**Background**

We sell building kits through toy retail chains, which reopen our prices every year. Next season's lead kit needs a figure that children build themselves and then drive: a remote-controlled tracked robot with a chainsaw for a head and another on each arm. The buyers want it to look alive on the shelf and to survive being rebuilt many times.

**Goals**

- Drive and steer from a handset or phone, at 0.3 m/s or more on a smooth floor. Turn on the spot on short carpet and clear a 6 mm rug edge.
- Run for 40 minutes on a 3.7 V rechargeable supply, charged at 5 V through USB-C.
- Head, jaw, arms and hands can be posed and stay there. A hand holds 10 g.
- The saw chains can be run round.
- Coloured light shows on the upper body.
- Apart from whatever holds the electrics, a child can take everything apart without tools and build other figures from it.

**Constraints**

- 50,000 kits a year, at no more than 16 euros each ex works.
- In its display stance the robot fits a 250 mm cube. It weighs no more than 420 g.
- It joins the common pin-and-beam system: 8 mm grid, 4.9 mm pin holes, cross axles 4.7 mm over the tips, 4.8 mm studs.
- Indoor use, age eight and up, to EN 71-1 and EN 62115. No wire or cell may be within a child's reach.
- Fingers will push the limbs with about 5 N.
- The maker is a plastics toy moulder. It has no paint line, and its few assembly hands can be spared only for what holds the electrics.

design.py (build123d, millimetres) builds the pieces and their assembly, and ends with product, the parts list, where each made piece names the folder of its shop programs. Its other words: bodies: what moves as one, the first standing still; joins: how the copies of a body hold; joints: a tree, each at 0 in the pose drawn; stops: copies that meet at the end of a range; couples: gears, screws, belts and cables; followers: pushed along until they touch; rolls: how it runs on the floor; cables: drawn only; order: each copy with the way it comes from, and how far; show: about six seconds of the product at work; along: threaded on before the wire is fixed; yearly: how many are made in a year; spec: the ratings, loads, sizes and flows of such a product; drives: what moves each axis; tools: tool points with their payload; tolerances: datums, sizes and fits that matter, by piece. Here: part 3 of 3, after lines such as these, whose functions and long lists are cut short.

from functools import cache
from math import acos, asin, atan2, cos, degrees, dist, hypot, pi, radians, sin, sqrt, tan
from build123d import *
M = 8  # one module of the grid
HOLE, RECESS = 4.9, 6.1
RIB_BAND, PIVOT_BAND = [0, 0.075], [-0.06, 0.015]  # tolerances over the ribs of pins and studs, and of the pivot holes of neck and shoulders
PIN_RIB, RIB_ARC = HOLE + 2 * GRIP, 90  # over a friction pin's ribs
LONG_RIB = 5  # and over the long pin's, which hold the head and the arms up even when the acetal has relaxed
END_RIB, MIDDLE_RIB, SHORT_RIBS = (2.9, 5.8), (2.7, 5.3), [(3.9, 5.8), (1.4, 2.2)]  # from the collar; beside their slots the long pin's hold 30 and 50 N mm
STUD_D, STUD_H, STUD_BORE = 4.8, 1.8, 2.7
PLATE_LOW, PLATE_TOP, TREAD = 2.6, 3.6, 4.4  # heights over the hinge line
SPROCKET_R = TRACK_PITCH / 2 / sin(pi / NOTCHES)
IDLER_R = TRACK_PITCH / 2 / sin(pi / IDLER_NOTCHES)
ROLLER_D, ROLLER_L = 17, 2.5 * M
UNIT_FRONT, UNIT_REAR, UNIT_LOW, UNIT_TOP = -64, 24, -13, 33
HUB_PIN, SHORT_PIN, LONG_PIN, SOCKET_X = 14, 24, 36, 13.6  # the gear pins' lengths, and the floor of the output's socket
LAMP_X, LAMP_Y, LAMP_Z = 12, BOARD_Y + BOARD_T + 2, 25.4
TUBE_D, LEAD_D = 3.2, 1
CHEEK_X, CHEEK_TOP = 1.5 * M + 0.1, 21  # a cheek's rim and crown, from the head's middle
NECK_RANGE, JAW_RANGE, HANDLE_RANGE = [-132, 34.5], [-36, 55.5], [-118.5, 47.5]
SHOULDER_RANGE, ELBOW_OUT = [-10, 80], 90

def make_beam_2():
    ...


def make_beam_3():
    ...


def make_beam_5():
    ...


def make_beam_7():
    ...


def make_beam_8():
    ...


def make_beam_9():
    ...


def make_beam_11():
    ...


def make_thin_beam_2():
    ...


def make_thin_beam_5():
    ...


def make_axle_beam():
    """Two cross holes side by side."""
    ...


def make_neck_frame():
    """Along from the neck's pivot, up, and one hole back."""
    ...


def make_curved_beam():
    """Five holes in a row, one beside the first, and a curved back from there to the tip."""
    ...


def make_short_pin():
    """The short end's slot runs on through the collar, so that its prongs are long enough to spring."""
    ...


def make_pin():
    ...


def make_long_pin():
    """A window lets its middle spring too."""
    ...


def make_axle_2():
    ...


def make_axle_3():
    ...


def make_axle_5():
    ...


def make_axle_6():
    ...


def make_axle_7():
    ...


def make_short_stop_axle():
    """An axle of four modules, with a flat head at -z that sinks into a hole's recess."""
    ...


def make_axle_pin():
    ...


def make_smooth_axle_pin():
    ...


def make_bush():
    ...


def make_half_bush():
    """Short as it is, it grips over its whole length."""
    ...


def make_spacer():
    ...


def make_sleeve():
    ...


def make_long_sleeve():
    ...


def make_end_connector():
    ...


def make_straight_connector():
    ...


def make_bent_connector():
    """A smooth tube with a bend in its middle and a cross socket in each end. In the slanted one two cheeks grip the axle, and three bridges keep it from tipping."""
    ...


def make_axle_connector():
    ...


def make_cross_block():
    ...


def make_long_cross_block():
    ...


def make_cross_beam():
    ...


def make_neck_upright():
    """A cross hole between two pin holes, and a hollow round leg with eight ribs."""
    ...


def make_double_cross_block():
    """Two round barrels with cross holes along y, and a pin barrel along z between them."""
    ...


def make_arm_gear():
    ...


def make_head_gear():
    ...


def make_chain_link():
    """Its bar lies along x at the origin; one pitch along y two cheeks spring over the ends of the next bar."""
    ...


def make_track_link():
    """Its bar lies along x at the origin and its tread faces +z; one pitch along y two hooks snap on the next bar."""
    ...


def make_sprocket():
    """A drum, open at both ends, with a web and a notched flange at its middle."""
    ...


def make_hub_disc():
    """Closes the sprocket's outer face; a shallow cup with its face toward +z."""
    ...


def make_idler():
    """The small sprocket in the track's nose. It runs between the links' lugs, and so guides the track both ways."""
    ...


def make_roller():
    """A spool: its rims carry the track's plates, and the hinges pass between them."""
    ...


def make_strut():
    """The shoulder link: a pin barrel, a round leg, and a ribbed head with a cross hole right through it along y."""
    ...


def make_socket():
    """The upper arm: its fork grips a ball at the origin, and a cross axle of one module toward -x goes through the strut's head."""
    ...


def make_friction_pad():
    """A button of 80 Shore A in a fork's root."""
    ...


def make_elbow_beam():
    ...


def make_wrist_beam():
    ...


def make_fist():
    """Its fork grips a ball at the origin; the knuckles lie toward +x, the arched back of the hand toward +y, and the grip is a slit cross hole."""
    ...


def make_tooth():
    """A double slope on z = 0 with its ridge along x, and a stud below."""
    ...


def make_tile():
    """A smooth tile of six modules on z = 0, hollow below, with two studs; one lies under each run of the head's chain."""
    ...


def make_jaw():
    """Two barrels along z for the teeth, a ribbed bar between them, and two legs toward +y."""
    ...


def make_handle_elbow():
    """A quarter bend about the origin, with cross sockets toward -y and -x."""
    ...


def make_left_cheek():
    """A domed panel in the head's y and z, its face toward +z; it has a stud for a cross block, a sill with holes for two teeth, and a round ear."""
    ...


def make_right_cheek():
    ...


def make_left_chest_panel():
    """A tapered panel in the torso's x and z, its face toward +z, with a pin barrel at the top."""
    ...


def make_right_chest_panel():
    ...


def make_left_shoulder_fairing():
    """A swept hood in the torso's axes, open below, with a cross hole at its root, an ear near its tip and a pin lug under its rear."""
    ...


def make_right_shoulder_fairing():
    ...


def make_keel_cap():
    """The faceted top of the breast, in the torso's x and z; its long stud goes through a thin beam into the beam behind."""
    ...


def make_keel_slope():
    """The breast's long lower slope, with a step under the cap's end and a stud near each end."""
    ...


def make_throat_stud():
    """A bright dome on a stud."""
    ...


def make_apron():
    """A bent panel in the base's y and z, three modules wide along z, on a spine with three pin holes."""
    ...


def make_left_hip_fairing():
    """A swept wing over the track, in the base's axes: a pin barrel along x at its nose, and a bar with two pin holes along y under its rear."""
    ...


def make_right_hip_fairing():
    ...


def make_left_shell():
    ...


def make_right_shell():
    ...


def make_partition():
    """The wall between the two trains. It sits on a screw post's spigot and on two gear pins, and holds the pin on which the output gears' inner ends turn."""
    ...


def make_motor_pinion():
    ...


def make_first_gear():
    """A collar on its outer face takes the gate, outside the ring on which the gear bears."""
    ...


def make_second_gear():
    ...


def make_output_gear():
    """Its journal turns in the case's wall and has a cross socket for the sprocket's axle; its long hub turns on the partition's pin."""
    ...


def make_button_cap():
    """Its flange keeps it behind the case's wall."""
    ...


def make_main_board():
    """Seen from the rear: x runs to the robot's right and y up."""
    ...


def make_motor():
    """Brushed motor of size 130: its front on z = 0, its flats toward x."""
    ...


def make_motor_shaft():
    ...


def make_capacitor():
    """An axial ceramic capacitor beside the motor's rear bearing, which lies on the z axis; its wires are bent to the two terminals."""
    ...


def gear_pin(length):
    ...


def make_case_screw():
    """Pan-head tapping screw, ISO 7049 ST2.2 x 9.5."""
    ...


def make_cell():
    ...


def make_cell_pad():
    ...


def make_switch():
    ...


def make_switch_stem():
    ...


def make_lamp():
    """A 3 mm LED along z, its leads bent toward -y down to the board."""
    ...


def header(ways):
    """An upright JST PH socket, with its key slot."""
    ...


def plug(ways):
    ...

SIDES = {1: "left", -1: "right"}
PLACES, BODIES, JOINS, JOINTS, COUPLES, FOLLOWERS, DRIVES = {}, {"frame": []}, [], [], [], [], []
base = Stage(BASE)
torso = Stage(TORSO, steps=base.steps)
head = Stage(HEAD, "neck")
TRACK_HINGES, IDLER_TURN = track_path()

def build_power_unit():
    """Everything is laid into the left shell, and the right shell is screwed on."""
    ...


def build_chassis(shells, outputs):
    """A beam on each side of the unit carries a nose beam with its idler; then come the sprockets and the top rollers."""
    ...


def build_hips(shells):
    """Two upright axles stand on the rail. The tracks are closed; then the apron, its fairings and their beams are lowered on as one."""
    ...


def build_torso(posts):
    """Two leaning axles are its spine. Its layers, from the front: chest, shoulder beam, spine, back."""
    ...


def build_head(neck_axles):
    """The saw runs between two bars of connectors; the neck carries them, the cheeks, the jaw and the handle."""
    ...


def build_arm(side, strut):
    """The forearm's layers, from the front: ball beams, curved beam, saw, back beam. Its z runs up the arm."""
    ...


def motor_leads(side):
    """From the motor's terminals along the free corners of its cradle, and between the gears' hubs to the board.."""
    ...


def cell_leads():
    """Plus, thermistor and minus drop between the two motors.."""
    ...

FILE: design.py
def light_tube(side):
    """From its LED up the back, forward over the waist, round the ribs, through the shoulder beam and into the neck. The two lie in bows of their own."""
    def mirrored(*points):
        return [((side * at[0], *at[1:]), (side * way[0], *way[1:])) for at, way in points]

    ribs = {1: [((17.5, -3, -39.5), (1, -0.1, 0.2)), ((28, 5, -32.5), (0.1, 0.9, 0.5))],
            -1: [((16, -4, -39), (0.9, -0.4, 0.2)), ((30.5, -1.5, -30), (0.5, 0.7, 0.5)), ((31.3, 11.3, -26), (-0.3, 0.9, 0.2))]}
    collar = {1: [((30.6, -10.6, 7), (-0.1, -0.2, 1)), ((27, 0, 20), (-0.5, 0.7, 0.6))], -1: [((30.5, -10.2, 5), (-0.3, -0.4, 0.9)), ((22.5, -1.5, 21), (-0.5, 0.6, 0.6))]}
    way = base.via(*mirrored(((LAMP_X, LAMP_Y, UNIT_TOP - 1), (0, 0, 1)), ((LAMP_X, LAMP_Y, UNIT_TOP + 6), (0, 0, 1)), ((11.5, 13.5, 70), (-0.1, -0.5, 1))))
    way += torso.via(*mirrored(((M, 13, -5 * M), (0, -1, 0)), ((M, 7, -5 * M), (0, -1, 0)), *ribs[side],
                               ((30, 23, -12), (0, 0, 1)), ((30.3, 11, 0.7), (0, -1, 0)), ((31.7, -1.5, -0.4), (0, -1, 0)), *collar[side]))
    way += head.via(*mirrored(((13, -M, M), (-1, 0, 0)), ((5, -M, M), (-1, 0, 0))))
    return {"d": TUBE_D, "finish": "#b4aaf0 plastic light tube", "through": way}


shells, outputs = build_power_unit()
build_chassis(shells, outputs)
neck_axles, struts = build_torso(build_hips(shells))
build_head(neck_axles)
HANDS = [build_arm(arm_side, struts[arm_side]) for arm_side in SIDES]


def copies(name, piece):
    return [place * piece for place in PLACES[name]]


if __name__ == "__main__":
    assembly = Compound(children=[
        *copies("Left shell", make_left_shell()),  # Left shell
        *copies("Right shell", make_right_shell()),  # Right shell
        *copies("Partition", make_partition()),  # Partition
        *copies("Motor pinion", make_motor_pinion()),  # Motor pinion
        *copies("First gear", make_first_gear()),  # First gear
        *copies("Second gear", make_second_gear()),  # Second gear
        *copies("Output gear", make_output_gear()),  # Output gear
        *copies("Button cap", make_button_cap()),  # Button cap
        *copies("Main board", make_main_board()),  # Main board
        *copies("Track link", make_track_link()),  # Track link
        *copies("Chain link", make_chain_link()),  # Chain link
        *copies("Sprocket", make_sprocket()),  # Sprocket
        *copies("Hub disc", make_hub_disc()),  # Hub disc
        *copies("Roller", make_roller()),  # Roller
        *copies("Idler", make_idler()),  # Idler
        *copies("Head gear", make_head_gear()),  # Head gear
        *copies("Arm gear", make_arm_gear()),  # Arm gear
        *copies("White beam 2", make_beam_2()),  # White beam 2
        *copies("Red beam 2", make_beam_2()),  # Red beam 2
        *copies("White beam 3", make_beam_3()),  # White beam 3
        *copies("Black beam 3", make_beam_3()),  # Black beam 3
        *copies("Red beam 5", make_beam_5()),  # Red beam 5
        *copies("Black beam 5", make_beam_5()),  # Black beam 5
        *copies("Grey beam 7", make_beam_7()),  # Grey beam 7
        *copies("Red beam 8", make_beam_8()),  # Red beam 8
        *copies("Red beam 9", make_beam_9()),  # Red beam 9
        *copies("Grey beam 11", make_beam_11()),  # Grey beam 11
        *copies("Grey thin beam 2", make_thin_beam_2()),  # Grey thin beam 2
        *copies("Black thin beam 2", make_thin_beam_2()),  # Black thin beam 2
        *copies("Red thin beam 5", make_thin_beam_5()),  # Red thin beam 5
        *copies("Axle beam", make_axle_beam()),  # Axle beam
        *copies("Neck frame", make_neck_frame()),  # Neck frame
        *copies("Red curved beam", make_curved_beam()),  # Red curved beam
        *copies("White curved beam", make_curved_beam()),  # White curved beam
        *copies("Short pin", make_short_pin()),  # Short pin
        *copies("Red pin", make_pin()),  # Red pin
        *copies("Black pin", make_pin()),  # Black pin
        *copies("Blue pin", make_pin()),  # Blue pin
        *copies("Black long pin", make_long_pin()),  # Black long pin
        *copies("Blue long pin", make_long_pin()),  # Blue long pin
        *copies("Red long pin", make_long_pin()),  # Red long pin
        *copies("Black axle pin", make_axle_pin()),  # Black axle pin
        *copies("Blue axle pin", make_axle_pin()),  # Blue axle pin
        *copies("Smooth axle pin", make_smooth_axle_pin()),  # Smooth axle pin
        *copies("Red axle 2", make_axle_2()),  # Red axle 2
        *copies("Red axle 3", make_axle_3()),  # Red axle 3
        *copies("Blue axle 3", make_axle_3()),  # Blue axle 3
        *copies("Black axle 3", make_axle_3()),  # Black axle 3
        *copies("Red axle 5", make_axle_5()),  # Red axle 5
        *copies("Red axle 6", make_axle_6()),  # Red axle 6
        *copies("Black axle 6", make_axle_6()),  # Black axle 6
        *copies("Red axle 7", make_axle_7()),  # Red axle 7
        *copies("Short stop axle", make_short_stop_axle()),  # Short stop axle
        *copies("Red bush", make_bush()),  # Red bush
        *copies("White bush", make_bush()),  # White bush
        *copies("Black bush", make_bush()),  # Black bush
        *copies("Half bush", make_half_bush()),  # Half bush
        *copies("Spacer", make_spacer()),  # Spacer
        *copies("Red sleeve", make_sleeve()),  # Red sleeve
        *copies("Black sleeve", make_sleeve()),  # Black sleeve
        *copies("Long sleeve", make_long_sleeve()),  # Long sleeve
        *copies("Red end connector", make_end_connector()),  # Red end connector
        *copies("Black end connector", make_end_connector()),  # Black end connector
        *copies("Straight connector", make_straight_connector()),  # Straight connector
        *copies("Bent connector", make_bent_connector()),  # Bent connector
        *copies("Axle connector", make_axle_connector()),  # Axle connector
        *copies("Red cross block", make_cross_block()),  # Red cross block
        *copies("Black cross block", make_cross_block()),  # Black cross block
        *copies("Red long cross block", make_long_cross_block()),  # Red long cross block
        *copies("Double cross block", make_double_cross_block()),  # Double cross block
        *copies("Cross beam", make_cross_beam()),  # Cross beam
        *copies("Neck upright", make_neck_upright()),  # Neck upright
        *copies("Apron", make_apron()),  # Apron
        *copies("Left hip fairing", make_left_hip_fairing()),  # Left hip fairing
        *copies("Right hip fairing", make_right_hip_fairing()),  # Right hip fairing
        *copies("Left chest panel", make_left_chest_panel()),  # Left chest panel
        *copies("Right chest panel", make_right_chest_panel()),  # Right chest panel
        *copies("Left shoulder fairing", make_left_shoulder_fairing()),  # Left shoulder fairing
        *copies("Right shoulder fairing", make_right_shoulder_fairing()),  # Right shoulder fairing
        *copies("Left cheek", make_left_cheek()),  # Left cheek
        *copies("Right cheek", make_right_cheek()),  # Right cheek
        *copies("Keel cap", make_keel_cap()),  # Keel cap
        *copies("Keel slope", make_keel_slope()),  # Keel slope
        *copies("Throat stud", make_throat_stud()),  # Throat stud
        *copies("Tile", make_tile()),  # Tile
        *copies("Jaw", make_jaw()),  # Jaw
        *copies("Tooth", make_tooth()),  # Tooth
        *copies("Handle elbow", make_handle_elbow()),  # Handle elbow
        *copies("Shoulder strut", make_strut()),  # Shoulder strut
        *copies("Socket", make_socket()),  # Socket
        *copies("Friction pad", make_friction_pad()),  # Friction pad
        *copies("Elbow beam", make_elbow_beam()),  # Elbow beam
        *copies("Wrist beam", make_wrist_beam()),  # Wrist beam
        *copies("Fist", make_fist()),  # Fist
        *copies("Motor", make_motor()),  # Motor
        *copies("Motor shaft", make_motor_shaft()),  # Motor shaft
        *copies("Suppression capacitor", make_capacitor()),  # Suppression capacitor
        *copies("Long gear pin", gear_pin(LONG_PIN)),  # Long gear pin
        *copies("Short gear pin", gear_pin(SHORT_PIN)),  # Short gear pin
        *copies("Hub pin", gear_pin(HUB_PIN)),  # Hub pin
        *copies("Case screw", make_case_screw()),  # Case screw
        *copies("Lithium cell", make_cell()),  # Lithium cell
        *copies("Foam pad", make_cell_pad()),  # Foam pad
        *copies("Power switch", make_switch()),  # Power switch
        *copies("Switch stem", make_switch_stem()),  # Switch stem
        *copies("LED", make_lamp()),  # LED
        *copies("Motor header", header(2)),  # Motor header
        *copies("Motor plug", plug(2)),  # Motor plug
        *copies("Cell header", header(3)),  # Cell header

        *copies("Cell plug", plug(3)),  # Cell plug
    ])

ABS, POM, NYLON, TPE = "ABS", "acetal (POM)", "PA6", "TPE"
RED, BLUE, BLACK, WHITE = "#c8262e plastic", "#1c22b8 plastic", "#161618 plastic", "#f2f2f0 plastic"
GREY, LIGHT_GREY, IVORY, SILVER = "#505154 plastic", "#b4b4b2 plastic", "#e6dfc8 plastic", "#b9b2b6 plastic"
MOTOR = "small brushed DC motor 130, 3.7 V, 10000 rpm, knurled shaft"
SWITCH = "PTS645 push switch with a 7 mm stem, 12 V 50 mA"


def made(folder, material, finish):
    return {"folder": folder, "material": material, "finish": finish}


def gripping(names, d, *centres, band=RIB_BAND):
    """The tolerance of a round grip along z about each of these centres, in each of these pieces."""
    return {name: {"features": [{"at": [x + d / 2, y, z], "size": band} for x, y, z in centres]} for name in names}


def run(distance):
    """The sprockets drive the tracks, which carry the robot forward and turn their idlers and top rollers."""
    radii = {"track": SPROCKET_R, "nose roller": IDLER_R, "top roller": ROLLER_D / 2 - PLATE_LOW}
    return {"roll": distance, **{f"{name} {wheel}": degrees(distance / r) for name in SIDES.values() for wheel, r in radii.items()}}


def pose(shoulder, elbow, wrist, **head_joints):
    arm = {"shoulder": shoulder, "elbow.turn": elbow, "wrist.turn": wrist}
    return {**head_joints, **{f"{name} {joint}": angle for name in SIDES.values() for joint, angle in arm.items()}}


product = {
    "name": "Tracked chainsaw robot, building-block kit",
    "yearly": 50000,
    "pieces": {
        "Left shell": made("left_shell", ABS, GREY),
        "Right shell": made("right_shell", ABS, GREY),
        "Partition": made("partition", ABS, GREY),
        "Motor pinion": made("motor_pinion", POM, WHITE),
        "First gear": made("first_gear", NYLON, IVORY),
        "Second gear": made("second_gear", POM, WHITE),
        "Output gear": made("output_gear", NYLON, IVORY),
        "Button cap": made("button_cap", ABS, LIGHT_GREY),
        "Main board": made("main_board", "FR4", "green"),
        "Track link": made("track_link", POM, BLACK),
        "Chain link": made("chain_link", POM, BLUE),
        "Sprocket": made("sprocket", ABS, GREY),
        "Hub disc": made("hub_disc", ABS, LIGHT_GREY),
        "Roller": made("roller", ABS, BLACK),
        "Idler": made("idler", ABS, BLACK),
        "Head gear": made("head_gear", POM, RED),
        "Arm gear": made("arm_gear", POM, LIGHT_GREY),
        "White beam 2": made("beam_2", ABS, WHITE),
        "Red beam 2": made("beam_2", ABS, RED),
        "White beam 3": made("beam_3", ABS, WHITE),
        "Black beam 3": made("beam_3", ABS, BLACK),
        "Red beam 5": made("beam_5", ABS, RED),
        "Black beam 5": made("beam_5", ABS, BLACK),
        "Grey beam 7": made("beam_7", ABS, GREY),
        "Red beam 8": made("beam_8", ABS, RED),
        "Red beam 9": made("beam_9", ABS, RED),
        "Grey beam 11": made("beam_11", ABS, GREY),
        "Grey thin beam 2": made("thin_beam_2", ABS, LIGHT_GREY),
        "Black thin beam 2": made("thin_beam_2", ABS, BLACK),
        "Red thin beam 5": made("thin_beam_5", ABS, RED),
        "Axle beam": made("axle_beam", ABS, GREY),
        "Neck frame": made("neck_frame", ABS, BLACK),
        "Red curved beam": made("curved_beam", ABS, RED),
        "White curved beam": made("curved_beam", ABS, WHITE),
        "Short pin": made("short_pin", POM, BLACK),
        "Red pin": made("pin", POM, RED),
        "Black pin": made("pin", POM, BLACK),
        "Blue pin": made("pin", POM, BLUE),
        "Black long pin": made("long_pin", POM, BLACK),
        "Blue long pin": made("long_pin", POM, BLUE),
        "Red long pin": made("long_pin", POM, RED),
        "Black axle pin": made("axle_pin", POM, BLACK),
        "Blue axle pin": made("axle_pin", POM, BLUE),
        "Smooth axle pin": made("smooth_axle_pin", POM, RED),
        "Red axle 2": made("axle_2", POM, RED),
        "Red axle 3": made("axle_3", POM, RED),
        "Blue axle 3": made("axle_3", POM, BLUE),
        "Black axle 3": made("axle_3", POM, BLACK),
        "Red axle 5": made("axle_5", POM, RED),
        "Red axle 6": made("axle_6", POM, RED),
        "Black axle 6": made("axle_6", POM, BLACK),
        "Red axle 7": made("axle_7", POM, RED),
        "Short stop axle": made("short_stop_axle", POM, BLACK),
        "Red bush": made("bush", ABS, RED),
        "White bush": made("bush", ABS, WHITE),
        "Black bush": made("bush", ABS, BLACK),
        "Half bush": made("half_bush", ABS, BLACK),
        "Spacer": made("spacer", ABS, RED),
        "Red sleeve": made("sleeve", ABS, RED),
        "Black sleeve": made("sleeve", ABS, BLACK),
        "Long sleeve": made("long_sleeve", ABS, RED),
        "Red end connector": made("end_connector", ABS, RED),
        "Black end connector": made("end_connector", ABS, BLACK),
        "Straight connector": made("straight_connector", ABS, RED),
        "Bent connector": made("bent_connector", ABS, RED),
        "Axle connector": made("axle_connector", ABS, RED),
        "Red cross block": made("cross_block", ABS, RED),
        "Black cross block": made("cross_block", ABS, BLACK),
        "Red long cross block": made("long_cross_block", ABS, RED),
        "Double cross block": made("double_cross_block", ABS, RED),
        "Cross beam": made("cross_beam", ABS, RED),
        "Neck upright": made("neck_upright", ABS, BLACK),
        "Apron": made("apron", ABS, RED),
        "Left hip fairing": made("left_hip_fairing", ABS, RED),
        "Right hip fairing": made("right_hip_fairing", ABS, RED),
        "Left chest panel": made("left_chest_panel", ABS, RED),
        "Right chest panel": made("right_chest_panel", ABS, RED),
        "Left shoulder fairing": made("left_shoulder_fairing", ABS, RED),
        "Right shoulder fairing": made("right_shoulder_fairing", ABS, RED),
        "Left cheek": made("left_cheek", ABS, RED),
        "Right cheek": made("right_cheek", ABS, RED),
        "Keel cap": made("keel_cap", ABS, BLACK),
        "Keel slope": made("keel_slope", ABS, BLACK),
        "Throat stud": made("throat_stud", ABS, SILVER),
        "Tile": made("tile", ABS, RED),
        "Jaw": made("jaw", ABS, RED),
        "Tooth": made("tooth", ABS, RED),
        "Handle elbow": made("handle_elbow", ABS, BLACK),
        "Shoulder strut": made("strut", ABS, RED),
        "Socket": made("socket", ABS, RED),
        "Friction pad": made("friction_pad", TPE, BLACK),
        "Elbow beam": made("elbow_beam", ABS, WHITE),
        "Wrist beam": made("wrist_beam", ABS, WHITE),
        "Fist": made("fist", ABS, WHITE),
        "Motor": {"bought": MOTOR, "material": "steel", "finish": "zinc steel", "grams": 16.6},
        "Motor shaft": {"bought": MOTOR, "material": "steel", "finish": "steel", "grams": 0.3},
        "Suppression capacitor": {"bought": "axial ceramic capacitor 100 nF 50 V, 2 x 2.3", "material": "ceramic", "finish": "yellow plastic", "grams": 0.05},
        "Long gear pin": {"bought": "ISO2338 2x36"},
        "Short gear pin": {"bought": "ISO2338 2x24"},
        "Hub pin": {"bought": "ISO2338 2x14"},
        "Case screw": {"bought": "TAPPING 2.2x9.5"},
        "Lithium cell": {"bought": "lithium polymer pouch cell 802530, 3.7 V, 600 mAh, 10C, with protection board and thermistor",
                         "material": "foil pouch, lithium polymer", "finish": "silver foil", "grams": 13},
        "Foam pad": {"bought": "double-sided foam tape 24 x 18 x 0.5", "material": "foam", "finish": "black foam", "grams": 0.05},
        "Power switch": {"bought": SWITCH, "material": "pa6", "finish": "black plastic", "grams": 0.25},
        "Switch stem": {"bought": SWITCH, "material": "pom", "finish": "grey plastic", "grams": 0.06},
        "LED": {"bought": "colour-cycling LED 3 mm, 3 V 20 mA, bent leads", "material": "epoxy", "finish": "clear", "grams": 0.15},
        "Motor header": {"bought": "JST PH header B2B-PH-K, 2 A", "material": "pa6", "finish": "white plastic", "grams": 0.12},
        "Motor plug": {"bought": "JST PH plug PHR-2, 2 A", "material": "pa6", "finish": "white plastic", "grams": 0.1},
        "Cell header": {"bought": "JST PH header B3B-PH-K, 2 A", "material": "pa6", "finish": "white plastic", "grams": 0.16},
        "Cell plug": {"bought": "JST PH plug PHR-3, 2 A", "material": "pa6", "finish": "white plastic", "grams": 0.14},
    },
    "tolerances": {
        **gripping(["Neck frame", "Red end connector", "Black end connector", "Shoulder strut"], HOLE, (0, 0, 0), band=PIVOT_BAND),
        **gripping(["Black long pin", "Blue long pin", "Red long pin"], LONG_RIB, (0, 0, -M), (0, 0, 0), (0, 0, M)),
        **gripping(["Black pin", "Blue pin", "Red pin"], PIN_RIB, (0, 0, -M / 2), (0, 0, M / 2)),
        **gripping(["Short pin"], PIN_RIB, *[(0, 0, M / 4 + way * sum(rib) / 2) for way, rib in zip((-1, 1), SHORT_RIBS)]),
        **gripping(["Black axle pin", "Blue axle pin"], PIN_RIB, (0, 0, M / 2)),
        **gripping(["Tooth", "Throat stud"], PIN_RIB, (0, 0, -STUD_H)),
        **gripping(["Tile"], PIN_RIB, (-M, 0, -STUD_H), (M, 0, -STUD_H)),
        **gripping(["Keel cap"], PIN_RIB, (0, 0, -STUD_H), (0, -M, -STUD_H)),
        **gripping(["Keel slope"], PIN_RIB, (0, -2 * M, -STUD_H), (0, -4 * M, -STUD_H)),
        **gripping(["Left cheek"], PIN_RIB, (-3 * M, 2 * M, CHEEK_X - STUD_H)),
        **gripping(["Right cheek"], PIN_RIB, (3 * M, 2 * M, CHEEK_X - STUD_H)),
    },
    "bodies": BODIES,
    "joins": JOINS,
    "joints": JOINTS,
    "stops": [{"joint": "neck", "at": NECK_RANGE[0], "between": ["Black sleeve-1", "Grey beam 7-1"]},
              {"joint": "neck", "at": NECK_RANGE[1], "between": ["Neck frame-1", "Red beam 8-1"]},
              {"joint": "jaw", "at": JAW_RANGE[1], "between": ["Jaw-1", "Keel cap-1"]},
              {"joint": "handle", "at": HANDLE_RANGE[0], "between": ["Handle elbow-1", "Axle connector-1"]},
              {"joint": "handle", "at": HANDLE_RANGE[1], "between": ["Black sleeve-1", "Left cheek-1"]},
              {"joint": "left shoulder", "at": SHOULDER_RANGE[0], "between": ["Shoulder strut-1", "Left shoulder fairing-1"]},
              {"joint": "right shoulder", "at": SHOULDER_RANGE[0], "between": ["Shoulder strut-2", "Right shoulder fairing-1"]}],
    "couples": COUPLES,
    "followers": FOLLOWERS,
    "drives": DRIVES,
    "tools": HANDS,
    # No wheel touches the floor: sprockets and idlers run on their tracks, each side at its own speed, which steers
    "rolls": {"along": [0, -1, 0], "wheels": []},
    # VBUS: 5 V, 0.25 A from the USB-C socket J1 to the charger U1, which watches the thermistor and lights D3; Q2 tells the radio module U3 not to drive.
    # VBAT: 3.7 V from the cell, by its three leads to the socket BT1, 2 A through the fuse F1; about 12 uA when off.
    # +3V0: 3 V, 20 mA from the regulator U2 for U3. The power button SW1 works the latch U5, which shuts U2 down: the bridge then sleeps, whatever the firmware does.
    # Left motor: bridge A of U4, limited to 0.83 A, two leads to J3. Right motor: bridge B, likewise, to J4. The tubes' LEDs D1 and D2: switched by Q1.
    # Each motor has 100 nF across its terminals, against the noise of its brushes.
    # U3 reads the cell's voltage, the motors' current and the bridge's fault line, and cuts the drives at a stall or a low cell.
    "cables": [*motor_leads(1), *motor_leads(-1), *cell_leads(), light_tube(1), light_tube(-1)],  # the tubes carry light, not current
    "order": base.steps,
    "show": [{"light": True, "seconds": 0.3},
             {"move": run(160), "seconds": 1.4},
             {"move": pose(shoulder=-5, elbow=80, wrist=45, neck=-30, jaw=25), "seconds": 1.1},
             {"move": pose(shoulder=48, elbow=70, wrist=-35, neck=10, jaw=-25), "seconds": 1.3},
             {"move": pose(shoulder=0, elbow=0, wrist=0, neck=0, jaw=0), "seconds": 1.1},
             {"move": run(0), "seconds": 1.1}],
    "spec": {"grams": 380, "volts": 3.7, "run_hours": 0.67},
}
